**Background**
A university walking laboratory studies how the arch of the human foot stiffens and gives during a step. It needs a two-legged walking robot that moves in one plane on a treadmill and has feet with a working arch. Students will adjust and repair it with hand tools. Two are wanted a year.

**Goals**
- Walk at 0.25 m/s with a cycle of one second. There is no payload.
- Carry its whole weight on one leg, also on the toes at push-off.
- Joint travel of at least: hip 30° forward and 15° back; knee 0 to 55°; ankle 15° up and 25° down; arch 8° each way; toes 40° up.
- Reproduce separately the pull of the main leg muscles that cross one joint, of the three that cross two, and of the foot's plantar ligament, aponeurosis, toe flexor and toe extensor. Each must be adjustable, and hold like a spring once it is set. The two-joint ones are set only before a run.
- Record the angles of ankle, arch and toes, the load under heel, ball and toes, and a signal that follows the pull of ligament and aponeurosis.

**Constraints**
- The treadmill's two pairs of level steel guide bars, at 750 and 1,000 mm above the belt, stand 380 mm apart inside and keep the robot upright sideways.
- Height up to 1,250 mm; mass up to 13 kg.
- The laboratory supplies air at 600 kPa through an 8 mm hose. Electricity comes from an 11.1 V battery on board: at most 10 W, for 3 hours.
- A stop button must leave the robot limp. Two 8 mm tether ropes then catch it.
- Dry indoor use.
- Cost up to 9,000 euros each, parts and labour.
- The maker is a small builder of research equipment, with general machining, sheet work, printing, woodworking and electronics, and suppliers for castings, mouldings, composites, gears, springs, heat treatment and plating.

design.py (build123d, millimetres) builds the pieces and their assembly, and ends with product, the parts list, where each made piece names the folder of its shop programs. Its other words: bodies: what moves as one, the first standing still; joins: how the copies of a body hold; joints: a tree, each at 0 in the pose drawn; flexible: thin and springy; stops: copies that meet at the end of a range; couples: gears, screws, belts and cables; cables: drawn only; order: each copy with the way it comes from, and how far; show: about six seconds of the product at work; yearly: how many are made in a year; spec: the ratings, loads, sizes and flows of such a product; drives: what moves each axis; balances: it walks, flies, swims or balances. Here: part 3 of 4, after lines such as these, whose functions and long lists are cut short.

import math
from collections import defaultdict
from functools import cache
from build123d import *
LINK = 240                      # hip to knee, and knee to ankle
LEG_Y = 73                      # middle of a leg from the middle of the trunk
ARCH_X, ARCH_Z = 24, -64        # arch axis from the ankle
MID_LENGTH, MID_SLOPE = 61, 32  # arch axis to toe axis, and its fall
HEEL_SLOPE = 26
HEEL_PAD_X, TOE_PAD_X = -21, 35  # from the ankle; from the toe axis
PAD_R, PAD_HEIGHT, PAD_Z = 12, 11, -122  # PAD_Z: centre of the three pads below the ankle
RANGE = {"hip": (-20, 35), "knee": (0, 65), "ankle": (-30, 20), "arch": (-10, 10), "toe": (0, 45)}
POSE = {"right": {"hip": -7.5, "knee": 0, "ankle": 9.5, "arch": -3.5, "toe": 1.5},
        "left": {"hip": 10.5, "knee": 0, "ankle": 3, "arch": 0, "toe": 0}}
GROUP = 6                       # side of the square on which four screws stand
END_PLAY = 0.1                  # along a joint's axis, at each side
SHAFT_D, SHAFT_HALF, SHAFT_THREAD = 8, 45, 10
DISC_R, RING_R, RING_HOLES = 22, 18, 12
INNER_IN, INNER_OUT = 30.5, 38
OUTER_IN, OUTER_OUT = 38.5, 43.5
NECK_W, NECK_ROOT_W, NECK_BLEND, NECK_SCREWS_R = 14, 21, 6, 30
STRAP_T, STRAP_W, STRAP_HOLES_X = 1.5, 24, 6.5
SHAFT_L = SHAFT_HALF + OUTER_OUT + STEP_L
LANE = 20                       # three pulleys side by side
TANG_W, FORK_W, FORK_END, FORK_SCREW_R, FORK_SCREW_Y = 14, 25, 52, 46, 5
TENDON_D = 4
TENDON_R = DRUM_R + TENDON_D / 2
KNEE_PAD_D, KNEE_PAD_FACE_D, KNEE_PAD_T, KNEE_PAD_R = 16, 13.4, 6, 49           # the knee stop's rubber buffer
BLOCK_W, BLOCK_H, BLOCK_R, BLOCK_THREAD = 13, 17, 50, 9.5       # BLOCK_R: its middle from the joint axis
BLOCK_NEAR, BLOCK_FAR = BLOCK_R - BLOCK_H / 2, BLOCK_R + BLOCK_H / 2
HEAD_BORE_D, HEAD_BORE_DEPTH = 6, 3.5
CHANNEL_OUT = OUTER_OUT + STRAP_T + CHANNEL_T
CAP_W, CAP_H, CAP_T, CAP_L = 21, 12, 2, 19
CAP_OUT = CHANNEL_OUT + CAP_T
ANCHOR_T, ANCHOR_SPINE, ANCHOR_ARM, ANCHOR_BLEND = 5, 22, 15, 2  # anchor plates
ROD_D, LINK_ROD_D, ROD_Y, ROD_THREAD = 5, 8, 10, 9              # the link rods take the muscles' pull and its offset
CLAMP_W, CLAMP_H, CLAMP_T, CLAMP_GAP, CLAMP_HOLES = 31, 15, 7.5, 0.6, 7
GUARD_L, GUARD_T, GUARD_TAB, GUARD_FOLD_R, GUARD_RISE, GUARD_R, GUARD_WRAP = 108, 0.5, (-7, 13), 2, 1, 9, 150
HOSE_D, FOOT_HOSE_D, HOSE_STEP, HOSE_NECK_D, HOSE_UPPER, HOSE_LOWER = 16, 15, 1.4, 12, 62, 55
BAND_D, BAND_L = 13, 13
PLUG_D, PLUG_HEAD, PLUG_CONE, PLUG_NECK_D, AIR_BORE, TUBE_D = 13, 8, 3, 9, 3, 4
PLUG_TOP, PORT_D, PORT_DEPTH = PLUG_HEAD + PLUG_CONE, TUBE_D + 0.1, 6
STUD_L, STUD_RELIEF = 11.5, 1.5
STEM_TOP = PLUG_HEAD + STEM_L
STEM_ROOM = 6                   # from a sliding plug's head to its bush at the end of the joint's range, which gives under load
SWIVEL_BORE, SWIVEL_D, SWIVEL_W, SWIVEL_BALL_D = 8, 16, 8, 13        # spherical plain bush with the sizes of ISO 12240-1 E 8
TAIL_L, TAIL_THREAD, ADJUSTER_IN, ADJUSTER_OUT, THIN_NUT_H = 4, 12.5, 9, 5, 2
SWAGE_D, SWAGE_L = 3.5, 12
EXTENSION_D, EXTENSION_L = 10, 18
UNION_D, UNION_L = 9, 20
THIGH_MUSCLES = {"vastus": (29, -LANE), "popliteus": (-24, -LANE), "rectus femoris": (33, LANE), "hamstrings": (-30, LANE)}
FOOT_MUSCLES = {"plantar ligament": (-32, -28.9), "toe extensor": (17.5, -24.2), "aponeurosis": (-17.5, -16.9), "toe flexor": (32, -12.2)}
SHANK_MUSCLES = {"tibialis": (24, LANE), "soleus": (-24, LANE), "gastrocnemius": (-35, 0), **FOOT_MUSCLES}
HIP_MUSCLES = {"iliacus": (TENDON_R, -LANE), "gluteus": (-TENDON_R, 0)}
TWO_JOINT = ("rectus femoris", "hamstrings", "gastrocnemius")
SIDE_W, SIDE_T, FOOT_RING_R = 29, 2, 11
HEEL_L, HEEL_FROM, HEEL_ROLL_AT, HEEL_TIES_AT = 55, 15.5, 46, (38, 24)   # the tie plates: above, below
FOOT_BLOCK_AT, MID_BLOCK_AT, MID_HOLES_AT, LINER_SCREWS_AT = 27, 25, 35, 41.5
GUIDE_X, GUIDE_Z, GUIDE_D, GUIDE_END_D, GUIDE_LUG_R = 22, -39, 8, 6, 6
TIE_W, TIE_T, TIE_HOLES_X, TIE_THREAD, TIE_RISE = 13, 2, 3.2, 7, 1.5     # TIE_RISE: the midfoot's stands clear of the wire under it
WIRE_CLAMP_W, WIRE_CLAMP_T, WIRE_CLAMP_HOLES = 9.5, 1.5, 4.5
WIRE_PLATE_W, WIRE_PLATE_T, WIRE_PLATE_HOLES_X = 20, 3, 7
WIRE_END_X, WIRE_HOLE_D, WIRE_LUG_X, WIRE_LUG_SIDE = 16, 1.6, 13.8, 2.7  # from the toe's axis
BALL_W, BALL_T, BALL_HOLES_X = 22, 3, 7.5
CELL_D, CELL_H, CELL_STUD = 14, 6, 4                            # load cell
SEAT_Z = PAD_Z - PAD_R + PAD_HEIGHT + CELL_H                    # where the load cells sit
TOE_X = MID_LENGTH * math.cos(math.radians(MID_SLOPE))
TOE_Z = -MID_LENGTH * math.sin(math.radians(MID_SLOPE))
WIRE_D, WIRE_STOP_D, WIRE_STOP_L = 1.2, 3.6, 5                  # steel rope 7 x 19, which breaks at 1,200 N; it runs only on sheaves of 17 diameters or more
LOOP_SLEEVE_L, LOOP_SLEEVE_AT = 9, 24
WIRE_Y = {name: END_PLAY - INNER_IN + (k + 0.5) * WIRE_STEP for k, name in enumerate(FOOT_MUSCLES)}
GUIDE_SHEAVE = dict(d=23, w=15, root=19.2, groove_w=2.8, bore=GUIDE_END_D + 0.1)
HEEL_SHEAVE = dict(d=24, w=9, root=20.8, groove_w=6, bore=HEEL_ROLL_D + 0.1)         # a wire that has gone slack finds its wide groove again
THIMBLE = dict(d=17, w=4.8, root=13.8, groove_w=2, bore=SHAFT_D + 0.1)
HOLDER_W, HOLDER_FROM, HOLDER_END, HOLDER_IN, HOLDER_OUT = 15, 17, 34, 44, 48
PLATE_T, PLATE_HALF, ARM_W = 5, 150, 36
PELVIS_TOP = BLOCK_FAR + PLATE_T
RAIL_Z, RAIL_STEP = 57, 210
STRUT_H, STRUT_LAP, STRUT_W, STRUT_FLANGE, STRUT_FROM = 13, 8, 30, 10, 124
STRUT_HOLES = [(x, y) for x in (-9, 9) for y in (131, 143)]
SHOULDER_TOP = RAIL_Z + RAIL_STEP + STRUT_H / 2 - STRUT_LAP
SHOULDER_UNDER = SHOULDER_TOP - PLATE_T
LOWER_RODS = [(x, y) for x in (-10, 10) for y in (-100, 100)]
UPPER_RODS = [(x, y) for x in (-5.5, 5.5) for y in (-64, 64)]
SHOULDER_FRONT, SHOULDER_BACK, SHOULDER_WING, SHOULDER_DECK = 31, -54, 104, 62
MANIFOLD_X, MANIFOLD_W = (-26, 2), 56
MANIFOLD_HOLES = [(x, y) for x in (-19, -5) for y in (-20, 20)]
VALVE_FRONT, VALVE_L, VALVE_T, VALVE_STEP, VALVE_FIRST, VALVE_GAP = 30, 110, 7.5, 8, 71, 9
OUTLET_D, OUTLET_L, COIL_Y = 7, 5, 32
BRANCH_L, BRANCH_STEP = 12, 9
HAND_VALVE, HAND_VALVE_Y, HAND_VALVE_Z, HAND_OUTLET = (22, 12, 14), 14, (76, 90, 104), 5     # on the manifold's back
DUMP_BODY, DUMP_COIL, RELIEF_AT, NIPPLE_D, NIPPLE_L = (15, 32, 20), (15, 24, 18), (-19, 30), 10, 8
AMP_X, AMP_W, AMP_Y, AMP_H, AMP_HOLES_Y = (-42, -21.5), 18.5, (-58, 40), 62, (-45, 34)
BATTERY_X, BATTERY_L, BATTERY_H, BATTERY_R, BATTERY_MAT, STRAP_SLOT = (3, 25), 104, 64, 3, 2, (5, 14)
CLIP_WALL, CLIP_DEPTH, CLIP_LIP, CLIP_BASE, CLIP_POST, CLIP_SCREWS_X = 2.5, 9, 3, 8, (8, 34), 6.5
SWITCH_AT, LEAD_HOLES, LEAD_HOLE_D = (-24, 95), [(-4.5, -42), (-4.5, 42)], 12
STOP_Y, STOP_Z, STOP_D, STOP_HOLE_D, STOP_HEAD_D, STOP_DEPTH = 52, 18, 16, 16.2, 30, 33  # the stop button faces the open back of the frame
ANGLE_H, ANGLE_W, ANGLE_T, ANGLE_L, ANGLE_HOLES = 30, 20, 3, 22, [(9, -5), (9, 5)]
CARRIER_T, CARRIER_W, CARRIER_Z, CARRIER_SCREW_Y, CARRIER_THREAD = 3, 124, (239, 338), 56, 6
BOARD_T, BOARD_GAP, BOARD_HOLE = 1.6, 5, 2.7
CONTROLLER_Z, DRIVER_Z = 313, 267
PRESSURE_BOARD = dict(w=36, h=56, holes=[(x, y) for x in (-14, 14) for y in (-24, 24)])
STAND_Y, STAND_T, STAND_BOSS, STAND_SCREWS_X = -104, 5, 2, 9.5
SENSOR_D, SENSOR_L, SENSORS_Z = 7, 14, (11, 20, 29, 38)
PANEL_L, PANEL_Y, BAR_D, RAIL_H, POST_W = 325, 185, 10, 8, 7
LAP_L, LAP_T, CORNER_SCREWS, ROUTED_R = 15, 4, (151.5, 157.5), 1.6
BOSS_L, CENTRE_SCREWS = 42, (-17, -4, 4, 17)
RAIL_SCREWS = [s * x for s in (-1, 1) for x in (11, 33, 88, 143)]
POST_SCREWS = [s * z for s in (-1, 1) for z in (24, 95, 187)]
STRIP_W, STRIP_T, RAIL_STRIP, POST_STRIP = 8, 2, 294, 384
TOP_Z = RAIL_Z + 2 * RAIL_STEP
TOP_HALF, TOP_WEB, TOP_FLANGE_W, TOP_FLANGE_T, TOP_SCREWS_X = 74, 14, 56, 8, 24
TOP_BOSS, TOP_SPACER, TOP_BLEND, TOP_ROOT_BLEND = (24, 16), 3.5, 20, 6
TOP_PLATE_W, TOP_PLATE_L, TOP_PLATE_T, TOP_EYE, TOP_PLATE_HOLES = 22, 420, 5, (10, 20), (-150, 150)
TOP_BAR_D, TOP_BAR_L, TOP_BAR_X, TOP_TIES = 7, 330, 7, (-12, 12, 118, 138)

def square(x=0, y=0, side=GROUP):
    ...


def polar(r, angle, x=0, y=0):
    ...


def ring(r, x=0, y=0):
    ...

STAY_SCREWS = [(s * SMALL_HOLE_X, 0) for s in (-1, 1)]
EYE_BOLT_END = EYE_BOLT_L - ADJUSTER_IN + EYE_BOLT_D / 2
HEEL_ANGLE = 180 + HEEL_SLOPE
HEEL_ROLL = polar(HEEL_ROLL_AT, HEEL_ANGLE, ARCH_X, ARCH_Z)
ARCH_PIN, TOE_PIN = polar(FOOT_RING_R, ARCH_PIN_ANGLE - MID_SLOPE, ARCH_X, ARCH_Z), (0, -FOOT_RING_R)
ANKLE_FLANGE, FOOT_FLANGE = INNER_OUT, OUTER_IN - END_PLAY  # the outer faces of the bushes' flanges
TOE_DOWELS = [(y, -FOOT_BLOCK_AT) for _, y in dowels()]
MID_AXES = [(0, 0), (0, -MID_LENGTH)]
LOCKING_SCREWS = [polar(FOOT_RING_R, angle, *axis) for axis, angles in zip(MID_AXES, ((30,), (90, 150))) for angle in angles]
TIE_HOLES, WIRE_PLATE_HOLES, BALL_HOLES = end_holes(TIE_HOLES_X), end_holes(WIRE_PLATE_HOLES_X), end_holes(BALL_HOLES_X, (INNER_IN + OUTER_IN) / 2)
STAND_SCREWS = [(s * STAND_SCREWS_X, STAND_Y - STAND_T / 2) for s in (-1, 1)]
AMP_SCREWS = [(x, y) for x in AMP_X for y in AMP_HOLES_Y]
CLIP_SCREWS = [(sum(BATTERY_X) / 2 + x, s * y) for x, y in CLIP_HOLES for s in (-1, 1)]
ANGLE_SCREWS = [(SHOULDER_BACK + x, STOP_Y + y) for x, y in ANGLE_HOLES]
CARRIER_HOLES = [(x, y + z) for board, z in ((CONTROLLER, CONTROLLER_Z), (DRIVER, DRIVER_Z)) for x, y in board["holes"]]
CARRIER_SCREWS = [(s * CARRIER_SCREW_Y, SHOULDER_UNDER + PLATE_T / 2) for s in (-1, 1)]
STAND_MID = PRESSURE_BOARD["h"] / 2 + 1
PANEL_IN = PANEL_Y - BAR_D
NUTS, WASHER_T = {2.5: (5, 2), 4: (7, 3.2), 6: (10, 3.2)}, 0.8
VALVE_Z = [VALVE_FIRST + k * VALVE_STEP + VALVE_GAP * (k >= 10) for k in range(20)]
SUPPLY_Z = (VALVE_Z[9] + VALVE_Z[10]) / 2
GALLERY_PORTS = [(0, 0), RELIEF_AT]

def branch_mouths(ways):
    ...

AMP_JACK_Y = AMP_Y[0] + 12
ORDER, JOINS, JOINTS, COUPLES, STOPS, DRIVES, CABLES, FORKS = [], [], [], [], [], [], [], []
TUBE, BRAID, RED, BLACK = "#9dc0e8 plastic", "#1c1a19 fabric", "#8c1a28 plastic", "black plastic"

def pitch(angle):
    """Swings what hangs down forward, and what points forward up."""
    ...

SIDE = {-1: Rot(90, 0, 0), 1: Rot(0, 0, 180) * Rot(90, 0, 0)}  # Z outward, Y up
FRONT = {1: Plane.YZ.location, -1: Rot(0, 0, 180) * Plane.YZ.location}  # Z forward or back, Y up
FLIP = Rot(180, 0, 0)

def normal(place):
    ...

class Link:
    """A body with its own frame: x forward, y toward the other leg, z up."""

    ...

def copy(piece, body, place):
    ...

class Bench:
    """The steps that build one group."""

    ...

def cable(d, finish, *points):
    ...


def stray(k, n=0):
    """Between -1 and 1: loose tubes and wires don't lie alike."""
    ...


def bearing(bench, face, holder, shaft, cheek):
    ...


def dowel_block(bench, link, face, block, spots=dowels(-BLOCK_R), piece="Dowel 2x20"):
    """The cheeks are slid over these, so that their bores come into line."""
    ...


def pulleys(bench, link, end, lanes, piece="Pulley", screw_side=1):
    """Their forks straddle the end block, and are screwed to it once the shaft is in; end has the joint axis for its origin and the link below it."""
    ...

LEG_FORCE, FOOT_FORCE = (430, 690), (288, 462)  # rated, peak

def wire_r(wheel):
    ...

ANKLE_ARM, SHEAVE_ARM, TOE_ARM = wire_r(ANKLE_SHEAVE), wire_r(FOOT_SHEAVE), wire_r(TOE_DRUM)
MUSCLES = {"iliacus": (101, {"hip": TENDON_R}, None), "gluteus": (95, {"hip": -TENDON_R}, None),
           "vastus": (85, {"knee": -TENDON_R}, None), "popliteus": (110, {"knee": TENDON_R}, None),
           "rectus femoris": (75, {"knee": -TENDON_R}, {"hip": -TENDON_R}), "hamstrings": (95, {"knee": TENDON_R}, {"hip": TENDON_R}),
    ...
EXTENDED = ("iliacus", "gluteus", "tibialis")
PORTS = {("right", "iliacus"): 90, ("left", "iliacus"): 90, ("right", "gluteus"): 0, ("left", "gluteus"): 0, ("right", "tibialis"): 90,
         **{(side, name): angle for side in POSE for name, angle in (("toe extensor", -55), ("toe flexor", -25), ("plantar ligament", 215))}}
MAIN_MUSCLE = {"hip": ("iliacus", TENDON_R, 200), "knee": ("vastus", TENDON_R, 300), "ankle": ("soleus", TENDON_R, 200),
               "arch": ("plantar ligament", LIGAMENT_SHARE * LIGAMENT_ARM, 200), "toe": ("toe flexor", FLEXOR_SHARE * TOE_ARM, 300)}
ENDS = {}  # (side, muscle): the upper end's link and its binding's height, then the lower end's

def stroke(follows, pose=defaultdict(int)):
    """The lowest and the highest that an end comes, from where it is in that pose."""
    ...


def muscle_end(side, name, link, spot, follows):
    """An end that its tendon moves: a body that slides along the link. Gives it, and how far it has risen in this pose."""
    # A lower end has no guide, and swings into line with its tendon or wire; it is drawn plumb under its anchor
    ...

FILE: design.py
def muscle(bench, side, name, link, x, y, under):
    """Hangs a muscle from the plate whose underside lies at that height."""
    length, lower_follows, upper_follows = MUSCLES[name]
    top, upper, rise = under - PLUG_TOP - EXTENSION_L * (name in EXTENDED), link, 0
    if upper_follows:
        top = under - (SWIVEL_W - ANCHOR_T) / 2 - STEM_ROOM - stroke(upper_follows)[1] - PLUG_HEAD
        upper, rise = muscle_end(side, name + " origin", link, (x, y, under + ANCHOR_T / 2), upper_follows)
    foot = top - length - 2 * BAND_L
    lower, lift = muscle_end(side, name, link, (x, y, top - HOSE_UPPER), lower_follows)
    top, foot, up = top + rise, foot + lift, link.way(0, 0, 1)
    ENDS[side, name] = upper, top, lower, foot
    head, tail = link.at(x, y, top) * Rot(0, 0, PORTS.get((side, name), 180 * (x < 0)) * link.inward), link.at(x, y, foot)

    made, on_wire = Bench(f"{side} {name} muscle"), name in FOOT_MUSCLES
    kind = "Foot muscle hose" if on_wire else "Muscle hose"
    hoses = made.step([copy(f"{kind} upper", upper.body, head), copy(f"{kind} lower", lower.body, tail)])
    plugs = made.put("Sliding plug" if upper_follows else "Fixed plug", upper, head, up, 20) + made.put("Blind plug", lower, tail, -up, 20)
    bands = made.step([copy("Binding", upper.body, head * FLIP), copy("Binding", lower.body, tail)], in_place="wound")
    for hose, plug, band in zip(hoses, plugs, bands):
        JOINS.extend([[plug, hose, "glue"], [band, hose, "tie"]])  # the glue seals; the binding, in the barb's grooves, takes the pull
    adjuster, face = Bench(f"{side} {name} adjuster"), tail * Pos(0, 0, -TAIL_L)
    adjuster.put("Wire terminal" if on_wire else "Eye bolt", lower, face)
    adjuster.fit("Thin nut M4", lower, face, z=-THIN_NUT_H, travel=15)
    made.step(adjuster.done(), -up, 15)
    if name in EXTENDED:
        made.put("Muscle extension", link, link.at(x, y, top + PLUG_TOP), up, 20)
    if name in HIP_MUSCLES:  # in from the front or from behind, and up through the plate
        bench.step(made.done(), path=[[0, 0, -STUD_L - 2], [math.copysign(60, x), 0, 0]])
    else:
        bench.step(made.done(), -up, 200)
    if not upper_follows:
        bench.fit("Lock nut M4", link, link.at(x, y, under + ANCHOR_T), travel=15)
    for joint, (main, arm, speed) in MAIN_MUSCLE.items():
        if main == name:
            rated, peak = (round(force * arm / 1000, 1) for force in (FOOT_FORCE if on_wire else LEG_FORCE))
            DRIVES.append({"joint": f"{side} {joint}", "by": hoses, "rated": rated, "peak": peak, "speed": speed, **({"with": f"{side} ankle"} if on_wire else {})})


def tendon(starts, link, axis_z, drum, drum_z, y, down):
    """From a muscle's eye along its link, round the drum and through the pulley's tang, and from there on to its opponent if that has the same drum.
    Starts: the eyes, each with 1 before the link or -1 behind it; down is -1 toward the foot."""
    slot, tang = drum_z + down * (TENDON_R + 1), TANG_W / 2 + 1
    ways = [[start, link(s * TENDON_R, y, axis_z, (0, 0, on * down)), drum(s * tang, y, slot - 0.4 * down, (-on * s, 0, 0.15 * on * down))] for (start, s), on in zip(starts, (1, -1))]
    s = starts[0][1]
    cable(TENDON_D, BRAID, *ways[0], *(ways[1][::-1] if ways[1:] else [drum(-s * tang, y, slot, (-s, 0, 0))]))


def tendons(side, link, muscles, child, axis_z, parent, parent_z):
    below, above = defaultdict(list), defaultdict(list)
    for name, (x, y) in muscles.items():
        upper, top, lower, foot = ENDS[side, name]
        if name not in FOOT_MUSCLES:
            below[y].append((lower(x, y, foot - TAIL_L - EYE_BOLT_END), math.copysign(1, x)))
        if name in TWO_JOINT:
            above[y].append((upper(x, y, top + STEM_TOP), math.copysign(1, x)))
    for y, starts in below.items():
        tendon(starts, link, axis_z, child, 0, y, -1)
    for y, starts in above.items():
        tendon(starts, link, 0, parent, parent_z, y, 1)


# ---------------------------------------------------------------- thigh and shank
def long_link(side, link, muscles, lanes, parent):
    """Both have outer cheeks below; above, the thigh has outer cheeks and the shank inner ones."""
    bench, is_thigh = Bench(link.body), muscles is THIGH_MUSCLES
    upper, lower = link.frame, link.at(z=-LINK) * Rot(0, 180, 0)
    up, rods = link.way(0, 0, 1), [(0, -ROD_Y), (0, ROD_Y)]
    head_seat = -BLOCK_NEAR - HEAD_BORE_DEPTH
    first = bench.put("End block", link, upper * Pos(0, 0, -BLOCK_R))
    anchor_z = -BLOCK_FAR - ANCHOR_T / 2
    anchor = bench.put("Thigh anchor" if is_thigh else "Shank anchor", link, link.at(z=anchor_z) * (FLIP if link.inward < 0 else Pos()), -up, 20)
    swivels = bench.put("Swivel bush", link, [link.at(*muscles[name], anchor_z) for name in TWO_JOINT if name in muscles], -up, 15)
    JOINS.extend([swivel, *anchor, "press"] for swivel in swivels)
    bench.fit("Link rod", link, upper, rods, BLOCK_FAR - LINK, 20, -1)
    bench.fit("Cap screw M3x25", link, upper, rods, head_seat)
    last = bench.fit("End block", link, lower, z=-BLOCK_R)
    bench.fit("Cap screw M3x20", link, lower, rods, head_seat)
    middle = link.at(z=-LINK / 2)
    for s in (1, -1):
        bench.fit("Rod clamp", link, middle * FRONT[s], travel=30)
    holes, half = square(side=CLAMP_HOLES), CLAMP_T + CLAMP_GAP / 2
    if is_thigh:
        bench.put("Tube guard", link, middle * FRONT[1] * Pos(0, 0, half) * Rot(0, 0, 90 - 90 * link.inward), link.way(1, 0, 0))
    bench.fit("Cap screw M2.5x20", link, middle * FRONT[1], holes, half + GUARD_T * is_thigh)
    bench.fit("Nut M2.5", link, middle * FRONT[-1], holes, half, 15)
    for name, (x, y) in muscles.items():
        muscle(bench, side, name, link, x, y, -BLOCK_FAR - ANCHOR_T)
    pulleys(bench, link, upper, lanes)
    if is_thigh:
        kneecap = pulleys(bench, link, lower, [0], "Kneecap pulley", -1)
        pad = bench.fit("Knee pad", link, link.at(BLOCK_W / 2 + KNEE_PAD_T, 0, -LINK - KNEE_PAD_R) * FRONT[1], travel=10, sign=-1)
        JOINS.append([*pad, *kneecap, "glue"])
        STOPS.append({"joint": f"{side} knee", "at": -POSE[side]["knee"], "between": pad})
    else:
        STOPS[-1]["between"] = STOPS[-1]["between"] + first
    for s in (-1, 1):
        for end, block in ((upper, first), (lower, last)):
            face = end * SIDE[s]
            dowel_block(bench, link, face, block)
            if is_thigh or end is lower:
                bench.fit("Outer cheek", link, face, travel=30)
                bench.fit("Inner strap" if s == link.inward else "Strap", link, face, z=OUTER_OUT, travel=20)
            else:
                bearing(bench, face, link, parent, *bench.fit("Inner cheek", link, face, travel=30))
                bench.fit("Neck plate", link, face, z=OUTER_OUT, travel=20)
                bench.fit("Cap screw M2.5x8", link, face, square(0, -NECK_SCREWS_R), OUTER_OUT + STRAP_T, 20)
        if is_thigh:  # two spare screws stand in the knee's ring of holes; longer ones would lock the knee
            bench.fit("Forming screw 2.5x5", link, link.at(z=-LINK) * SIDE[s], [(-s * x, y) for x, y in ring(RING_R)[:2]], OUTER_OUT, 15)
        bench.fit("Channel", link, middle * SIDE[s], z=CHANNEL_OUT, travel=25)
        bench.put("Cap", link, [end * SIDE[s] * Pos(0, CAP_L / 2 - BLOCK_FAR, CAP_OUT) for end in (upper, lower)], normal(middle * SIDE[s]), 25)
        bench.fit("Cap screw M2.5x25", link, middle * SIDE[s], square(0, LINK / 2 - BLOCK_R) + square(0, BLOCK_R - LINK / 2), CAP_OUT)
        bench.fit("Stay screw 2x8", link, middle * SIDE[s], STAY_SCREWS, CHANNEL_OUT, 15)
    return bench.done()


def leg_shaft(bench, link, axis, ends=(-1, 1)):
    """It passes through cheeks, bearings and pulleys; the inner screw clamps it to its strap, so that it can't creep round."""
    bench.fit("Leg shaft", link, axis * SIDE[-link.inward], z=SHAFT_HALF - SHAFT_L, travel=100)
    for s in ends:
        bench.fit("Washer M4", link, axis * SIDE[s], z=SHAFT_HALF, travel=10)
        bench.fit("Button screw M4x8", link, axis * SIDE[s], z=SHAFT_HALF + WASHER_T, travel=15)
    for holder, face, spots in FORKS:  # the shaft has now drawn the pulleys into line
        if (face.position - axis.position).length < 1:
            bench.fit("Cap screw M2.5x16", holder, face, spots, FORK_W / 2, 30)


def potentiometer(bench, face, pin_face, z, holder, shaft):
    case, rotor = copy("Potentiometer", holder.body, face * Pos(0, 0, z)), copy("Potentiometer rotor", shaft.body, pin_face * Pos(0, 0, z))
    bench.step([case, rotor], normal(face), 15)
    return case


# ---------------------------------------------------------------- foot
def load_cell(bench, link, x, z, post=None):
    # The knurled inserts are melted in, not pressed
    down = link.way(0, 0, -1)
    if post:
        JOINS.append([*bench.put("Insert M3", link, link.at(x, 0, z) * FLIP, down, 15), post, "press"])
    bench.put("Load cell", link, link.at(x, 0, z), down, 15)
    pad = Bench(f"{link.body} pad")
    ball = pad.put("Pad", link, link.at(x, 0, z + PAD_Z - SEAT_Z))
    JOINS.append([*pad.put("Insert M3", link, link.at(x, 0, z - CELL_H), -down, 15), *ball, "press"])
    bench.step(pad.done(), down, 15)


def foot_bush(bench, link, face, flange, cheek):
    JOINS.append([*bench.fit("Foot bush", link, face, z=flange, travel=15), *cheek, "press"])


def stop_pin(bench, link, face, spot, cheek):
    pin = bench.fit("Stop pin", link, face, [spot], INNER_IN, 15)
    JOINS.append([*pin, *cheek, "press"])
    return pin


def foot_shaft(bench, mid, axis, way, wheels=()):
    """Six sheaves fill the span; wheels, each a piece and its place across, stand for the outer two."""
    sheaves = [("Foot sheave", (k - 2.5) * INNER_IN / 3) for k in range(len(wheels), 6)]
    for piece, y in [*wheels, *sheaves]:
        bench.put(piece, mid, axis * Pos(0, y * mid.inward, 0) * SIDE[-1], way, 40)
    bench.fit("Foot shaft", mid, axis * SIDE[-mid.inward], travel=90)


def wire_clamps(bench, link, face, z, lanes):
    """Face has its Y toward the robot's left."""
    spots = [(0, y * link.inward) for y in lanes]
    bench.fit("Wire clamp", link, face, spots, z, 10)
    bench.fit("Cap screw M2x4", link, face, [hole for spot in spots for hole in square(*spot, WIRE_CLAMP_HOLES)], z + WIRE_CLAMP_T, 10)


HEEL_SHEAVES_Y = [END_PLAY + HEEL_SHEAVE["w"] / 2 - INNER_IN + k * (HEEL_SHEAVE["w"] + END_PLAY) for k in range(2)]

def foot(side, shank, hind, mid, toe):
    inner, outer, group = hind.inward, -hind.inward, square(0, -FOOT_BLOCK_AT)
    heel = hind.at(ARCH_X, 0, ARCH_Z) * pitch(HEEL_ANGLE + 90)  # these three look down their links as a leg does
    span = mid.frame * pitch(90 - MID_SLOPE)
    tip = toe.frame * pitch(90)
    plate_out, cheeks, outward = INNER_OUT + SIDE_T, {-1: "Foot cheek right", 1: "Foot cheek left"}, hind.way(0, -1, 0)
    pins = {"arch": {}, "toe": {}}

    rear = Bench(hind.body)
    ankle_block = rear.put("End block", hind, hind.at(z=-BLOCK_R))
    pulleys(rear, hind, hind.frame, [0, LANE], screw_side=-1)
    for s in (inner, outer):
        face = hind.frame * SIDE[s]
        dowel_block(rear, hind, face, ankle_block, piece="Dowel 2x12")
        cheek = rear.fit(cheeks[s], hind, face, travel=30)
        rear.fit("Cap screw M2.5x16", hind, face, square(0, -BLOCK_R), INNER_OUT)
        foot_bush(rear, hind, face, ANKLE_FLANGE, cheek)
        foot_bush(rear, hind, heel * SIDE[s], FOOT_FLANGE, cheek)
        pins["arch"][s] = stop_pin(rear, hind, face, (-s * ARCH_PIN[0], ARCH_PIN[1]), cheek)
        if s == inner:
            rear.put("End block", hind, heel * Pos(0, 0, -FOOT_BLOCK_AT) * Rot(0, 90, 0), outward, 70)
            rear.put("Heel roll", hind, heel * Pos(0, 0, -HEEL_ROLL_AT) * SIDE[outer], outward, 80)
            for y in HEEL_SHEAVES_Y:  # the inner two only space the heel block
                rear.put("Heel sheave", hind, hind.at(HEEL_ROLL[0], -y, HEEL_ROLL[1]) * SIDE[-1], outward, 80)
            block = rear.put("Heel block", hind, hind.at(HEEL_ROLL[0], 0, HEEL_ROLL[1]), outward, 70)
            for y in HEEL_SHEAVES_Y[::-1]:
                rear.put("Heel sheave", hind, hind.at(HEEL_ROLL[0], y, HEEL_ROLL[1]) * SIDE[-1], outward, 40)
            rear.fit("Guide pin", hind, hind.at(GUIDE_X, 0, GUIDE_Z) * SIDE[outer], travel=80)
            rear.fit("Guide sheave", hind, hind.at(GUIDE_X, WIRE_Y["toe extensor"], GUIDE_Z) * SIDE[outer], travel=30)
        rear.fit("Heel plate", hind, heel * SIDE[s], z=INNER_OUT, travel=15)
        rear.fit("Cap screw M2.5x8", hind, heel * SIDE[s], square(0, -HEEL_ROLL_AT), plate_out)
    rear.fit("Bright screw M2.5x16", hind, heel * SIDE[inner], group, plate_out)
    for s, at in zip((-1, 1), HEEL_TIES_AT):
        edge = heel * Pos(0, 0, -at) * Rot(0, 90 * s, 0)
        rear.fit("Tie plate", hind, edge, z=SIDE_W / 2, travel=12)
        rear.fit("Cap screw M2.5x8", hind, edge, TIE_HOLES, SIDE_W / 2 + TIE_T, 12)
        if s < 0:
            wire_clamps(rear, hind, edge, SIDE_W / 2 + TIE_T, [LANE])
    load_cell(rear, hind, HEEL_PAD_X, SEAT_Z, *block)
    foot_shaft(rear, mid, heel, hind.way(1, 0, -0.3))
    rear_group = rear.done()

    front, middle, plate_top = Bench(toe.body), toe.at(FOOT_BLOCK_AT), BLOCK_H / 2 + WIRE_PLATE_T
    toe_block = front.put("End block", toe, middle * FLIP)
    for s in (inner, outer):
        dowel_block(front, toe, tip * SIDE[s], toe_block, TOE_DOWELS, "Dowel 2x12")
        cheek = front.fit("Toe cheek", toe, tip * SIDE[s], travel=20)
        foot_bush(front, toe, tip * SIDE[s], FOOT_FLANGE, cheek)
        pins["toe"][s] = stop_pin(front, toe, tip * SIDE[s], TOE_PIN, cheek)
    front.fit("Cap screw M2.5x16", toe, tip * SIDE[inner], group, plate_out)
    for s in (1, -1):
        front.put("Wire plate", toe, middle * Pos(0, 0, s * (plate_top - WIRE_PLATE_T / 2)) * (FLIP if s * inner < 0 else Pos()), toe.way(0, 0, s), 15)
        front.fit("Cap screw M2.5x8", toe, middle * Rot(90 - 90 * s, 0, 0), WIRE_PLATE_HOLES, plate_top, 15)
    wire_clamps(front, toe, middle, plate_top, [LANE])
    post = front.fit("Toe post", toe, middle, z=-plate_top, travel=15, sign=-1)
    front.fit("Forming screw 2.5x30", toe, middle, [(0, -ROD_Y), (0, ROD_Y)], plate_top)
    load_cell(front, toe, TOE_PAD_X, SEAT_Z - ARCH_Z - TOE_Z, *post)
    foot_shaft(front, mid, tip, toe.way(-1, 0, 0), [("Thimble", WIRE_Y["plantar ligament"]), ("Toe drum", WIRE_Y["aponeurosis"])])
    front_group = front.done()

    bench = Bench(f"{side} foot")
    bench.step(rear_group)
    liner_y = (INNER_IN + OUTER_IN) / 2
    for s in (inner, outer):
        face, liner = span * SIDE[s], mid.frame * Pos(0, s * liner_y, 0) * SIDE[-1]
        if s == outer:
            bench.put("Midfoot liner", mid, liner, outward, 90)
        plate = bench.put("Midfoot plate", mid, span * SIDE[-1] * Pos(0, 0, OUTER_IN if s < 0 else -OUTER_IN - SIDE_T), normal(face), 15)
        if s == inner:
            bench.put("Midfoot liner", mid, liner, outward, 90)
            bench.put("End block", mid, span * Pos(0, 0, -MID_BLOCK_AT) * Rot(0, -90, 0), outward, 90)
            bench.step(front_group, outward, 100)
            bench.fit("Washer M4", mid, face, MID_AXES, OUTER_IN + SIDE_T, 10)
            bench.fit("Button screw M4x8", mid, face, MID_AXES, OUTER_IN + SIDE_T + WASHER_T, 15)
        bench.fit("Cap screw M2.5x16", mid, face, square(0, -MID_BLOCK_AT), OUTER_IN + SIDE_T)
        bench.fit("Forming screw 2.5x8", mid, face, [(k * GROUP / 2, -LINER_SCREWS_AT) for k in (-1, 1)], OUTER_IN + SIDE_T, 15)
        bench.fit("Locking screw M2x2", mid, face, [(-s * x, y) for x, y in LOCKING_SCREWS], OUTER_IN + SIDE_T, 10)
    STOPS.extend({"joint": f"{side} {joint}", "at": limit - POSE[side][joint], "between": pins[joint][outer] + plate} for joint in pins for limit in RANGE[joint])
    top, rise = span * Pos(0, 0, -MID_BLOCK_AT) * Rot(0, 90, 0), SIDE_W / 2 + TIE_RISE
    bench.fit("Tie plate", mid, top, z=rise, travel=12)
    bench.fit("Forming screw 2.5x8", mid, top, TIE_HOLES, rise + TIE_T, 12)
    wire_clamps(bench, mid, top, rise + TIE_T, [-LANE, LANE])
    sole = mid.at(TOE_X, 0, SEAT_Z - ARCH_Z) * FLIP
    bench.fit("Ball plate", mid, sole, z=-BALL_T, travel=20)
    bench.fit("Forming screw 2.5x8", mid, sole, BALL_HOLES, 0, 15)
    load_cell(bench, mid, TOE_X, SEAT_Z - ARCH_Z)
    for link, axis in ((hind, heel), (toe, tip)):
        face = axis * SIDE[outer]
        bench.fit("Pot pin", mid, face, z=OUTER_IN + SIDE_T, travel=15)
        case = potentiometer(bench, face, face, HOLDER_IN, link, mid)
        JOINS.append([case, *bench.fit("Pot holder", link, face, travel=20), "glue"])
        bench.fit("Cap screw M2.5x25", link, face, group, HOLDER_OUT)
    return bench.done()


def taut(*wheels):
    """The way of a taut wire. Each wheel: the link that the wire comes from, the link and the spot of its centre, its radius (negative where the wire
    turns clockwise, seen from the right; 0 at an end), and how far a whole turn round it leads inward, or 0 if there is none."""
    centres, runs, way = [link.at(*spot).position for _, link, spot, _, _ in wheels], [], []
    for a, b, (*_, r_a, _), (*_, r_b, _) in zip(centres, centres[1:], wheels, wheels[1:]):
        runs.append(math.degrees(math.atan2(b.Z - a.Z, b.X - a.X) - math.asin((r_b - r_a) / math.hypot(b.X - a.X, b.Z - a.Z))))
    for (before, link, _, r, lead), centre, first, last in zip(wheels, centres, runs[:1] + runs, runs + runs[-1:]):
        hand = math.copysign(1, r)
        wrap = (hand * (last - first) + 90) % 360 - 90 + 360 * bool(lead)
        steps = max(math.ceil(wrap / 62), 1)
        for k in range(steps + bool(r)):
            x, z = polar(1, first + hand * wrap * k / steps)
            way.append(((link if k else before).body, centre + Vector(r * z, lead * (k / steps - 0.5) * link.inward, -r * x), Vector(x, 0, z)))
    return way


def foot_wires(side, shank, hind, mid, toe):
    """Steel wires from the four foot muscles: extensor and flexor pass over and under the arch, aponeurosis and ligament round the heel."""
    def past_ankle(name):
        """A whole turn round its sheave, so that it can't lift off at any angle of the foot."""
        (x, y), (_, _, lower, foot), groove = FOOT_MUSCLES[name], ENDS[side, name], WIRE_Y[name]
        return [(lower, lower, (x, y, foot - TAIL_L - ADJUSTER_OUT - SWAGE_L), 0, 0),
                (shank, hind, (0, groove, 0), -math.copysign(ANKLE_ARM, x), math.copysign(WIRE_D + 0.1, groove - y))]

    def to_toe(name, up, *wheels):
        """Round the toe's drum and through a wire plate, with a stop crimped on behind it."""
        y, seat_z = WIRE_Y[name], BLOCK_H / 2 + WIRE_PLATE_T
        MAIN.put("Wire stop", toe, toe.at(WIRE_END_X, y, up * seat_z) * Rot(90 - 90 * up, 0, 0), in_place="threaded")
        way = taut(*past_ankle(name), *wheels, (mid, toe, (0, y, 0), up * TOE_ARM, 0), (toe, toe, (WIRE_END_X, y, up * BLOCK_H / 2), 0, 0))
        cable(WIRE_D, "steel", *way, toe(WIRE_END_X, y, up * (seat_z + WIRE_STOP_L + 1), (0, 0, up)))

    y = WIRE_Y["toe extensor"]
    to_toe("toe extensor", -1, (hind, hind, (GUIDE_X, y, GUIDE_Z), wire_r(GUIDE_SHEAVE), 0), (hind, mid, (0, y, 0), -SHEAVE_ARM, 0))
    to_toe("toe flexor", 1, (hind, mid, (0, WIRE_Y["toe flexor"], 0), SHEAVE_ARM, 0))
    ligament_heel, aponeurosis_heel = [(hind, hind, (HEEL_ROLL[0], WIRE_Y[name], HEEL_ROLL[1]), wire_r(HEEL_SHEAVE), 0) for name in ("plantar ligament", "aponeurosis")]
    to_toe("aponeurosis", 1, aponeurosis_heel)

    y = WIRE_Y["plantar ligament"]
    *way, (_, _, heading) = taut(*past_ankle("plantar ligament"), ligament_heel, (mid, mid, (TOE_X, y, TOE_Z), 0, 0))
    eye = Link(mid.body, Pos(mid.at(TOE_X, y, TOE_Z).position) * pitch(math.degrees(math.atan2(heading.Z, heading.X))), mid.inward)
    MAIN.put("Loop sleeve", eye, eye.at(-LOOP_SLEEVE_AT) * Rot(0, 90, 0), in_place="threaded")
    near, far = [[(u, 0, s * WIRE_D / 2) for u in (-LOOP_SLEEVE_AT - LOOP_SLEEVE_L / 2, LOOP_SLEEVE_L / 2 - LOOP_SLEEVE_AT)] for s in (-1, 1)]
    loop = taut((eye, eye, near[1], 0, 0), (eye, eye, (0, 0, 0), wire_r(THIMBLE), 0), (eye, eye, far[1], 0, 0))
    cable(WIRE_D, "steel", *way, eye(*near[0], (1, 0, 0)), *loop, eye(*far[0], (-1, 0, 0)))

    heel = Link(hind.body, hind.at(ARCH_X, 0, ARCH_Z) * pitch(HEEL_SLOPE), hind.inward)
    for y, reach in ((LANE - WIRE_D, 72), (LANE + WIRE_D, 66)):  # two spare lengths stand as loops behind the heel
        cable(0.8, "steel", heel(-HEEL_TIES_AT[0] - WIRE_CLAMP_W / 2, y, SIDE_W / 2 + TIE_T + 0.5, (-1, 0, 0)), heel(-reach, y, 0, (0, 0, -1)),
              heel(-HEEL_ROLL_AT, y, -SIDE_W / 2 - 2, (1, 0, 0)), heel(-HEEL_TIES_AT[1], y, 1 - SIDE_W / 2, (1, 0, 0)))


# ---------------------------------------------------------------- trunk
def stance_height():
    """The right heel's pad stands on the floor."""
    pose = POSE["right"]
    heel = pitch(pose["hip"]) * Pos(0, 0, -LINK) * pitch(-pose["knee"]) * Pos(0, 0, -LINK) * pitch(pose["ankle"]) * Pos(HEEL_PAD_X, 0, PAD_Z)
    return PAD_R - heel.position.Z


HIP_Z = stance_height()
TRUNK = Link("trunk", Pos(0, 0, HIP_Z))
MAIN = Bench()
SIDES = {"right": -1, "left": 1}
HIPS = {side: Link("trunk", TRUNK.at(y=s * LEG_Y), -s) for side, s in SIDES.items()}
BOARD_X = SHOULDER_FRONT + CARRIER_T + BOARD_GAP


def trunk():
    bench, link, up = MAIN, TRUNK, Vector(0, 0, 1)
    under_pelvis, on_pelvis = link.at(z=BLOCK_FAR) * FLIP, link.at(z=PELVIS_TOP)
    under_shoulder, on_shoulder = link.at(z=SHOULDER_UNDER) * FLIP, link.at(z=SHOULDER_TOP)
    bench.put("Pelvis", link, link.at(z=BLOCK_FAR))
    bench.fit("Trunk rod", link, on_pelvis, LOWER_RODS)
    bench.fit("Cap screw M3x12", link, under_pelvis, LOWER_RODS)
    bench.fit("Valve manifold", link, on_pelvis)
    bench.fit("Cap screw M3x12", link, under_pelvis, MANIFOLD_HOLES)
    back = link.at(MANIFOLD_X[0]) * FRONT[-1]
    bench.put("Hand valve", link, [back * Pos(-s * HAND_VALVE_Y, z, 0) * Rot(0, 0, 90 + 90 * s) for s in SIDES.values() for z in HAND_VALVE_Z], Vector(-1, 0, 0))
    for piece, (x, z) in zip(("Dump valve", "Relief valve"), GALLERY_PORTS):
        bench.fit(piece, link, back, [(x, SUPPLY_Z + z)], travel=20)
    valves = bench.put("Valve", link, [link.at(z=z) for z in VALVE_Z], Vector(1, 0, 0))
    for k, z in enumerate(VALVE_Z):
        if ways(k) > 1:
            JOINS.append([*bench.fit("Branch 2-way", link, link.at(VALVE_FRONT + OUTLET_L, 0, z) * FRONT[1], travel=15), valves[k], "press"])  # held by the outlet's collet

    stand = link.at(0, STAND_Y, PELVIS_TOP) * SIDE[-1]
    holder = bench.put("Board stand", link, stand, up, 20)
    bench.fit("Forming screw 2.5x12", link, under_pelvis, [(x, -y) for x, y in STAND_SCREWS])
    JOINS.extend([sensor, *holder, "glue"] for sensor in bench.fit("Pressure sensor", link, stand, [(0, z) for z in SENSORS_Z], travel=15, sign=-1))
    board = stand * Pos(0, STAND_MID, STAND_T + STAND_BOSS)
    bench.fit("Pressure board", link, board)
    bench.fit("Forming screw 2.5x8", link, board, PRESSURE_BOARD["holes"], BOARD_T)

    shoulder = bench.fit("Shoulder plate", link, link.at(z=SHOULDER_UNDER))
    bench.fit("Grommet", link, on_shoulder, LEAD_HOLES, -PLATE_T / 2, 15)
    bench.fit("Cap screw M3x12", link, on_shoulder, LOWER_RODS + MANIFOLD_HOLES[2:])
    bench.fit("Trunk rod", link, on_shoulder, UPPER_RODS)
    bench.fit("Cap screw M3x12", link, under_shoulder, UPPER_RODS, travel=20)
    for side, hip in HIPS.items():
        for name, spot in HIP_MUSCLES.items():
            muscle(bench, side, name, hip, *spot, SHOULDER_UNDER)
    amps = bench.fit("Amplifier", link, on_shoulder, [(x, 0) for x in AMP_X])
    bench.fit("Cap screw M3x10", link, under_shoulder, [(x, -y) for x, y in AMP_SCREWS], travel=14)
    plugs = bench.fit("Jack plug", link, on_shoulder, [(x, AMP_JACK_Y) for x in AMP_X], AMP_H)
    JOINS.extend([plug, amp, "press"] for plug, amp in zip(plugs, amps))  # held by the socket's spring
    bench.fit("Main switch", link, on_shoulder, [SWITCH_AT], travel=25, sign=-1)
    bench.fit("Switch nut", link, on_shoulder, [SWITCH_AT], travel=20)
    bench.fit("Stop bracket", link, on_shoulder, [(SHOULDER_BACK, STOP_Y)])
    bench.fit("Cap screw M2.5x8", link, on_shoulder, ANGLE_SCREWS, ANGLE_T)
    button = link.at(SHOULDER_BACK, STOP_Y, SHOULDER_TOP + STOP_Z) * FRONT[-1]
    bench.fit("Stop switch", link, button)
    bench.fit("Stop switch nut", link, button, z=-ANGLE_T - 3, travel=30, sign=-1)
    cell = link.at(sum(BATTERY_X) / 2, 0, SHOULDER_TOP)
    bench.put("Battery clip", link, [cell, cell * Rot(0, 0, 180)], up)
    bench.fit("Cap screw M2.5x12", link, on_shoulder, CLIP_SCREWS, CLIP_BASE)
    JOINS.append([*bench.put("Battery mat", link, cell, up), *shoulder, "glue"])
    pack = Bench("battery with its foam")
    battery = pack.put("Battery", link, cell)
    for s in (1, -1):
        JOINS.append([*pack.put("Battery foam", link, cell * Rot(0, 0, 90 - 90 * s), Vector(0, s, 0), 15), *battery, "glue"])
    bench.step(pack.done(), up, 80)
    JOINS.append([*bench.put("Battery strap", link, cell, in_place="tied"), *battery, "tie"])  # closed by hook and loop

    rack, face = Bench("board rack"), link.at(SHOULDER_FRONT) * FRONT[1]
    rack.put("Board carrier", link, face)
    rack.fit("Spacer 5", link, face, CARRIER_HOLES, CARRIER_T, 15)
    rack.fit("Controller board", link, face, [(0, CONTROLLER_Z)], CARRIER_T + BOARD_GAP)
    rack.fit("Driver board", link, face, [(0, DRIVER_Z)], CARRIER_T + BOARD_GAP)
    rack.fit("Cap screw M2.5x12", link, face, CARRIER_HOLES, CARRIER_T + BOARD_GAP + BOARD_T)
    rack.fit("Nut M2.5", link, face, CARRIER_HOLES, -NUTS[2.5][1], 15, -1)
    bench.step(rack.done(), Vector(1, 0, 0))
    bench.fit("Cap screw M2.5x8", link, face, CARRIER_SCREWS, CARRIER_T)


def frame():
    bench, link = MAIN, TRUNK
    top = link.at(z=TOP_Z)
    bench.fit("Top block", link, top)
    bench.fit("Cap screw M3x25", link, top, UPPER_RODS[2:], STRUT_H / 2 - HEAD_BORE_DEPTH)
    for side, s in SIDES.items():
        out, turn = Vector(0, s, 0), Rot(0, 0, 90 - 90 * s)
        bench.put("Top strut", link, top * turn, out)
        flange = [(-TOP_SCREWS_X, 0), (TOP_SCREWS_X, 0)]
        bench.fit("Cap screw M2.5x20", link, top * SIDE[s], flange, TOP_HALF + TOP_FLANGE_T, 25)
        bench.fit("Nut M2.5", link, top * SIDE[s], flange, TOP_HALF - TOP_FLANGE_T - NUTS[2.5][1], 15, -1)
        for k in (0, 1):
            place = link.at(z=RAIL_Z + k * RAIL_STEP) * turn * Rot(0, 180 * k, 0)
            bench.put("Strut", link, place, out)
            bench.fit("Forming screw 2.5x12", link, place, STRUT_HOLES, STRUT_LAP - STRUT_H / 2 + PLATE_T, 20)

        panel, face = Bench(f"{side} panel"), link.at(z=RAIL_Z + RAIL_STEP) * SIDE[s] * Pos(0, 0, PANEL_IN)
        levels = [k * RAIL_STEP for k in (-1, 0, 1)]
        posts = [face * Rot(0, 0, a) * Pos(PANEL_L / 2, 0, 0) for a in (0, 180)]
        panel.put("Post", link, posts)
        panel.fit("Rail", link, face, [(0, y) for y in levels], travel=20)
        panel.fit("Forming screw 2.5x10", link, face, [(k * x, y) for x in CORNER_SCREWS for k in (-1, 1) for y in levels], BAR_D, 20)
        for post in posts:
            edge, holes = post * Pos(0, 0, BAR_D / 2) * Plane.YZ.location, [(y, 0) for y in POST_SCREWS]
            panel.fit("Post strip", link, edge, travel=20)
            panel.fit("Cap screw M2.5x12", link, edge, holes, STRIP_T, 20)
            panel.fit("Nut M2.5", link, edge, holes, -POST_W - NUTS[2.5][1], 15, -1)
        deck = face * Pos(0, 0, BAR_D / 2) * Rot(-90, 0, 0)
        spots = {inner: [(x, z) for x in RAIL_SCREWS if (abs(x) < BOSS_L / 2) == inner for z in levels] for inner in (True, False)}

        def stack(piece, places, z, travel, sign=1):
            panel.put(piece, link, [deck * Pos(x, 0, height + z) for x, height in places], normal(deck) * sign, travel)

        stack("Spacer 2.5", spots[False], RAIL_H / 2, 10)
        stack("Rail strip", [(0, z) for z in levels], STRUT_H / 2, 15)
        stack("Button screw M2.5x16", spots[False], STRUT_H / 2 + STRIP_T, 25)
        stack("Button screw M2.5x20", spots[True], STRUT_H / 2 + STRIP_T, 25)
        stack("Nut M2.5", spots[False], -RAIL_H / 2 - NUTS[2.5][1], 15, -1)
        stack("Nut M2.5", spots[True], -STRUT_H / 2 - NUTS[2.5][1], 15, -1)
        bench.step(panel.done(), out)
        bench.fit("Forming screw 2.5x20", link, face, [(x, y) for x in CENTRE_SCREWS for y in levels], BAR_D, 30)

    holes, z = [(0, y) for y in TOP_PLATE_HOLES], STRUT_H / 2 + TOP_SPACER
    bench.fit("Spacer 3.5", link, top, holes + UPPER_RODS[:2], STRUT_H / 2)
    plate = bench.fit("Top plate", link, top, z=z)
    bench.fit("Cap screw M3x35", link, top, UPPER_RODS[:2], z + TOP_PLATE_T)
    bench.fit("Cap screw M2.5x25", link, top, holes, z + TOP_PLATE_T)
    bench.fit("Nut M2.5", link, top, holes, -STRUT_H / 2 - NUTS[2.5][1], 15, -1)
    bar = bench.put("Top bar", link, top * Pos(TOP_BAR_X, 0, z + TOP_PLATE_T + TOP_BAR_D / 2) * SIDE[-1], Vector(0, 0, 1))
    ties = bench.put("Cable tie", link, [top * Pos(0, y, z) for y in TOP_TIES], in_place="tied")
    JOINS.extend([tie, other, "tie"] for tie in ties for other in bar + plate)


# ---------------------------------------------------------------- air
# No two muscles share a line: twenty have a solenoid valve each, and the six that cross two joints, which are only filled and sealed, a hand valve each.
# Every line has a non-return valve back to the supply gallery. So a muscle that is stretched while shut in blows off at the relief valve's 0.65 MPa,
# and all 26 empty as soon as the dump valve vents the gallery
VALVED = [name for name in MUSCLES if name not in TWO_JOINT]
SENSED = [(side, name) for name in ("aponeurosis", "plantar ligament") for side in SIDES]
BEND = 3 * TUBE_D


def valve_of(side, name):
    return len(VALVE_Z) - 1 - 2 * VALVED.index(name) - (side == "left")


def ways(k):
    """How many tubes a valve feeds: its muscle's, and that of the muscle's sensor."""
    return 1 + any(valve_of(*user) == k for user in SENSED)


def from_valve(k, mouth):
    y, face = branch_mouths(ways(k))[mouth], VALVE_FRONT + OUTLET_L + BRANCH_L * (ways(k) > 1)
    return [TRUNK(face + x, y, VALVE_Z[k], (1, 0, 0)) for x in (-4, 2)]


def from_hand_valve(s, name):
    """Out behind the manifold, and down round the pelvis."""
    n = TWO_JOINT.index(name)
    x, y, z = MANIFOLD_X[0] - HAND_VALVE[2] - OUTLET_L, s * (HAND_VALVE_Y - HAND_OUTLET), HAND_VALVE_Z[n]
    return [TRUNK(x + 4, y, z, (-1, 0, 0)), TRUNK(x - 2, y, z, (-1, 0, 0)), TRUNK(x - 15 - 5 * n, y + s * 2, z - 14 - 2 * n, (0, 0, -1))]


def tubes(side, hip, thigh, shank):
    s = SIDES[side]
    for n, name in enumerate(MUSCLES):
        upper, top, _, _ = ENDS[side, name]
        z, j = top + PLUG_HEAD / 2, [stray(n + 5 * s, i) for i in range(6)]
        if name in TWO_JOINT:
            way = from_hand_valve(s, name)
        else:
            k = valve_of(side, name)
            way = from_valve(k, -1)
        if name in HIP_MUSCLES:
            x, y = HIP_MUSCLES[name]
            way += [TRUNK(54, s * 26, VALVE_Z[k]), TRUNK(48, s * 52, z - 7)]
            if x > 0:
                way += [hip(x + 5, y + 24, z - 1), hip(x, y + 8, z, (0, -1, 0)), hip(x, y + 2, z)]
            else:
                way += [hip(26, y + 8, z - 6), hip(x + 14, y, z, (-1, 0, 0)), hip(x + 2, y, z)]
            cable(TUBE_D, TUBE, *way)
            continue
        link, (x, y) = (thigh, THIGH_MUSCLES[name]) if name in THIGH_MUSCLES else (shank, SHANK_MUSCLES[name])
        out = math.copysign(1, x)
        if name in TWO_JOINT:
            if link is shank or out > 0:  # forward between the hips
                way += [TRUNK(-34, s * 6, 48 - n, (1, 0, -0.2)), TRUNK(30, s * 8, 40 - n)]
        elif VALVE_Z[k] > 150:
            way += [TRUNK(56 + 3 * j[0], s * 8, VALVE_Z[k] - 20), TRUNK(62 + 4 * j[1], 4 + 6 * j[2], 128)]
        else:
            way += [TRUNK(63 + 3 * j[0], s * 8, VALVE_Z[k] - 15)]
        if link is thigh and out > 0:  # down before the hip
            way += [TRUNK(68 + 6 * j[1], s * (30 - y / 2), 28 if name in TWO_JOINT else 48), thigh(x + 30, y + 8, -8)]
        elif link is thigh:  # in a loop behind the hip; from a solenoid valve, first between the hips
            way += [] if name in TWO_JOINT else [TRUNK(44, s * 13, 42 + y / 8), TRUNK(-30, s * 15, 44 + y / 8)]
            way += [hip(-68 + y / 4, 30 + y, 30), thigh(-56 + y / 4, y + 4, -12)]
        else:  # down inside the thigh
            lane = 1 if y > -LANE / 2 else -1
            way += [TRUNK(52, s * 16, 20) if name in TWO_JOINT else TRUNK(68 + 10 * j[1], s * (12 + 9 * j[2]), 46), thigh(46 + 5 * j[4], 42 + 3 * j[5], 0),
                    thigh(20 + 2 * j[4], 36 + 2 * j[5], -42), thigh(12, 30, -64, (0, -0.1, -1))]
            if lane < 0:
                way += [thigh(8, 23, -77), thigh(7.2, 10, -86), thigh(7.5, -9, -95), thigh(9, -20, -108), thigh(10 + j[4], -26 + 2 * j[3], -124), thigh(-1 + 2 * j[4], -27 + 2 * j[3], -146)]
            else:
                u, v = polar(4, 72 * n, 12.5, 24.5)
                way += [thigh(u, v, -88), thigh(u, v, -140), thigh(13, 27, -174) if out > 0 else thigh(-8, 29, -168)]
            if out < 0:  # behind the knee, where bending slackens it
                way += [thigh(-10, -31, -168)] * (lane < 0) + [thigh(-26, 36 * lane, -190), thigh(-46, (33 * lane + y) / 2, 8 - LINK)]
            elif (side, name) == ("left", "tibialis"):  # before the knee, in a loop that bending draws in
                way += [thigh(44, 35, -190), thigh(84, 30, 22 - LINK), shank(60, 24, -24)]
            elif lane < 0:  # across the knee's outer face, where bending hardly changes its length
                way += [thigh(-13, -32, -164), thigh(-15 - 4 * (y > -LANE), -47, -184), thigh(3, -55, -206 - 6 * (y > -LANE)), thigh(34, -52, -LINK - 4 * (y > -LANE))]
            else:  # across its inner face
                way += [thigh(18, 44, -198), thigh(24, 52, -LINK), shank(24, 44, -36)]
        facing = PORTS.get((side, name), 90 - 90 * out)

        def from_port(r, z):
            return *polar(r, facing, x, y), z

        r_union, z_union, inward = PLUG_D / 2 + BEND + 1, z + BEND + UNION_L / 2 + 2, (*polar(-1, facing), 0)
        # The union hangs on the two tubes that it joins, which are drawn as one
        MAIN.put("Union", link, link.at(*from_port(r_union, z_union)), link.way(*polar(1, facing), 0), 25)
        way += [link(*from_port(r_union, z_union + end * (UNION_L / 2 + 2)), (0, 0, -1)) for end in (1, -1)]
        cable(TUBE_D, TUBE, *way, upper(*from_port(PLUG_D / 2 + 1, z), inward), upper(*from_port(2, z)))


def sensor_tubes():
    for n, ((side, name), z) in enumerate(zip(SENSED, SENSORS_Z[::-1])):
        k, z, y = valve_of(side, name), z + PELVIS_TOP, STAND_Y + SENSOR_L
        cable(TUBE_D, TUBE, *from_valve(k, 0), TRUNK(62, -22, VALVE_Z[k] - 4), TRUNK(44, -58, (VALVE_Z[k] + z) / 2), TRUNK(16, -68, z + 3),
              TRUNK(0, y + 2, z, (0, -1, 0)), TRUNK(0, y - 5, z))


# ---------------------------------------------------------------- wires
PLUG_X = BOARD_X + BOARD_T + 6
COIL_PLUGS, COIL_PLUGS_Y = [k * 19.5 for k in range(-2, 3)], -11      # on the driver board
DRIVER_PLUGS = {"battery": (-39, 17), "main switch": (-25.5, 17), "stop switch": (-16.8, 17), "dump valve": (-8.8, 17), "amplifiers": (12, 17), "controller": (28.5, 17)}
SIGNAL_PLUGS = {"right pots": (-31.5, 14), "left pots": (-10, 14), "load cells": (14.5, 14), "serial": (34.5, 14), "pressures": (-32, -14), "driver": (28.5, -14)}
VH_PITCH, XH_PITCH = 3.96, 2.5                                        # JST's plugs: VH takes leads to Ø3.2, XH and XA, of one pitch, to Ø1.9, PH and PHD, at a pitch of 2, to Ø1.5
PRESSURE_PLUGS = {"signals": (-4.5, 23), "supply": (6, 21)}


def into_plug(spot, z, across=0):
    return [TRUNK(PLUG_X + 6, spot[0] + across, spot[1] + z, (-1, 0, 0)), TRUNK(PLUG_X - 3, spot[0] + across, spot[1] + z)]


def trunk_wires():
    for k, z in enumerate(VALVE_Z):  # a coil's twisted pair, of two Ø0.9 wires, is drawn as one lead
        for s, finish in ((-1, RED), (1, RED if k % 3 == 0 else BLACK)):
            j = [stray(k + s, i) for i in range(7)]
            wide = 30 * (k % 7 == 3 and s > 0)
            low = [TRUNK(58 + 14 * j[0] + wide, s * 14 + 14 * j[1], z + 0.45 * (212 - z) + 6)] if z < 175 else []
            cable(1.8, finish, TRUNK(VALVE_FRONT, s * COIL_Y, z, (1, 0, 0)), TRUNK(44 + 3 * j[2], s * (COIL_Y - 3), z + 4 * j[3]), *low,
                  TRUNK(76 + 7 * j[4], 12 + 8 * j[5], max(212, z + 2)), TRUNK(72 + 8 * j[6], 6 + COIL_PLUGS[k // 4] / 3, 248 + 5 * j[3]),
                  *into_plug((COIL_PLUGS[k // 4], COIL_PLUGS_Y), DRIVER_Z, (k % 4 - 1.5) * 4 + s))
    amp_top = SHOULDER_TOP + AMP_H
    for k in range(12):  # six load signals and their returns arch over the trunk
        j, x = [stray(k, i) for i in range(8)], AMP_X[k // 6]
        y, reach = -30 + 6 * (k % 6), 84 + 18 * j[0]
        end = into_plug(SIGNAL_PLUGS["load cells"], CONTROLLER_Z, 2 * k - 11)
        cable(1.4, BLACK if k % 2 else RED, TRUNK(x, y, amp_top, (0, 0, 1)), TRUNK(x / 2 + 3 * j[1], y / 2, amp_top + 20 + 5 * j[2]), TRUNK(20, 8 * j[3], 366 + 10 * j[4]),
              TRUNK(62, 8 + 4 * j[5], 350 + 4 * j[6]), TRUNK(reach + 6, 16 + 10 * j[7], 318 + 12 * j[1]), TRUNK(reach - 4, 14 + 8 * j[2], 286 + 14 * j[3]),
              TRUNK(66, 6 * j[4], 300 + 12 * j[5]), *end)
    for k, x in enumerate(AMP_X):
        cable(2.5, BLACK, TRUNK(x, AMP_JACK_Y, amp_top + 23, (0, 0, 1)), TRUNK(x + 12, AMP_JACK_Y, amp_top + 37 - 6 * k), TRUNK(-2, AMP_JACK_Y + 6, amp_top + 22),
              TRUNK(22, -30, 348), TRUNK(58, -26, 335), TRUNK(64, -4, 298), *into_plug(DRIVER_PLUGS["amplifiers"], DRIVER_Z, 4 * k - 2))
    battery_top, hole, switch_z = SHOULDER_TOP + BATTERY_H, LEAD_HOLES[1], SHOULDER_UNDER - 14
    for k, finish in ((-1, "#c22a48 plastic"), (1, BLACK)):
        y = 15 + 2 * k
        cable(2.6, finish, TRUNK(14, y, battery_top, (0, 0, 1)), TRUNK(28, y, 372 - 2 * k), TRUNK(62, y, 364 - 2 * k), TRUNK(84, y - 10, 338), TRUNK(76, y - 40, 296),
              *into_plug(DRIVER_PLUGS["battery"], DRIVER_Z, k * VH_PITCH / 2))
    terminal_x, dump_top = SHOULDER_BACK + STOP_DEPTH, SUPPLY_Z + DUMP_BODY[1] / 2 + DUMP_COIL[1]
    for k in (-1, 1):  # both switches break the plus lead
        cable(1.8, RED, TRUNK(SWITCH_AT[0] + 3 * k, SWITCH_AT[1], switch_z, (0, 0, -1)), TRUNK(-12 + 2 * k, 80, switch_z - 10), TRUNK(-7 + 2 * k, 54, switch_z - 6),
              *[TRUNK(hole[0] + 2 * k, hole[1] + 2, z, (0, 0, 1)) for z in (SHOULDER_UNDER - 6, battery_top)],
              TRUNK(20, 30, 352 + 2 * k), TRUNK(60, 4, 342), TRUNK(68, -26, 300), *into_plug(DRIVER_PLUGS["main switch"], DRIVER_Z, k * XH_PITCH / 2))
        cable(1.8, RED, TRUNK(terminal_x, STOP_Y + 3 * k, SHOULDER_TOP + STOP_Z, (1, 0, 0)), TRUNK(-12, STOP_Y + 1.5 * k, SHOULDER_TOP + STOP_Z + 12, (0, 0, 1)),
              TRUNK(-9, 48 + k, battery_top), TRUNK(18, 34, 357 + 2 * k), TRUNK(62, 10, 347), TRUNK(70, -16, 302), *into_plug(DRIVER_PLUGS["stop switch"], DRIVER_Z, k * XH_PITCH / 2))
        cable(1.2, RED if k < 0 else BLACK, TRUNK(MANIFOLD_X[0] - DUMP_BODY[2] / 2, 2 * k, dump_top, (0, 0, 1)), TRUNK(-35, 26, dump_top + 14 + k), TRUNK(-6, 57.5, 208 + k),
              TRUNK(32, 59, 212 + k), TRUNK(72, 34, 236 + k), TRUNK(70, -2 + k, 276), *into_plug(DRIVER_PLUGS["dump valve"], DRIVER_Z, k))
    colours = (RED, BLACK, "yellow plastic", "green plastic", "blue plastic", "orange plastic")
    for k, finish in enumerate((*colours, "white plastic")):
        x, z = SIGNAL_PLUGS["driver"][0] + 2 * k - 6, CONTROLLER_Z + SIGNAL_PLUGS["driver"][1]
        cable(1.2, finish, TRUNK(PLUG_X - 3, x, z), TRUNK(PLUG_X + 6, x, z, (1, 0, 0)), TRUNK(PLUG_X + 14, x, z - 7.5),
              *into_plug(DRIVER_PLUGS["controller"], DRIVER_Z, 2 * k - 6))
    y = STAND_Y - STAND_T - STAND_BOSS - BOARD_T
    for k, finish in enumerate(colours):
        (x, z), pin = (PRESSURE_PLUGS["supply"], 2 * k - 1) if k < 2 else (PRESSURE_PLUGS["signals"], 2 * k - 7)
        x, z = x + pin, z + PELVIS_TOP + STAND_MID
        cable(1.2, finish, TRUNK(x, y - 3, z, (0, -1, 0)), TRUNK(x + 3, y - 11, z + 6), TRUNK(28, -108, 150 + k), TRUNK(54, -58, 186 + 1.5 * k), TRUNK(74, -12, 222 + k),
              TRUNK(72, -24 + k, 280), *into_plug(SIGNAL_PLUGS["pressures"], CONTROLLER_Z, 2 * k - 5))
    y = STAND_Y - STAND_T
    for z in SENSORS_Z:  # the sensors' three legs are soldered through the board
        for x in (-2, 0, 2):
            cable(0.5, "steel", TRUNK(x, y, z + PELVIS_TOP, (0, -1, 0)), TRUNK(x, y - STAND_BOSS, z + PELVIS_TOP))
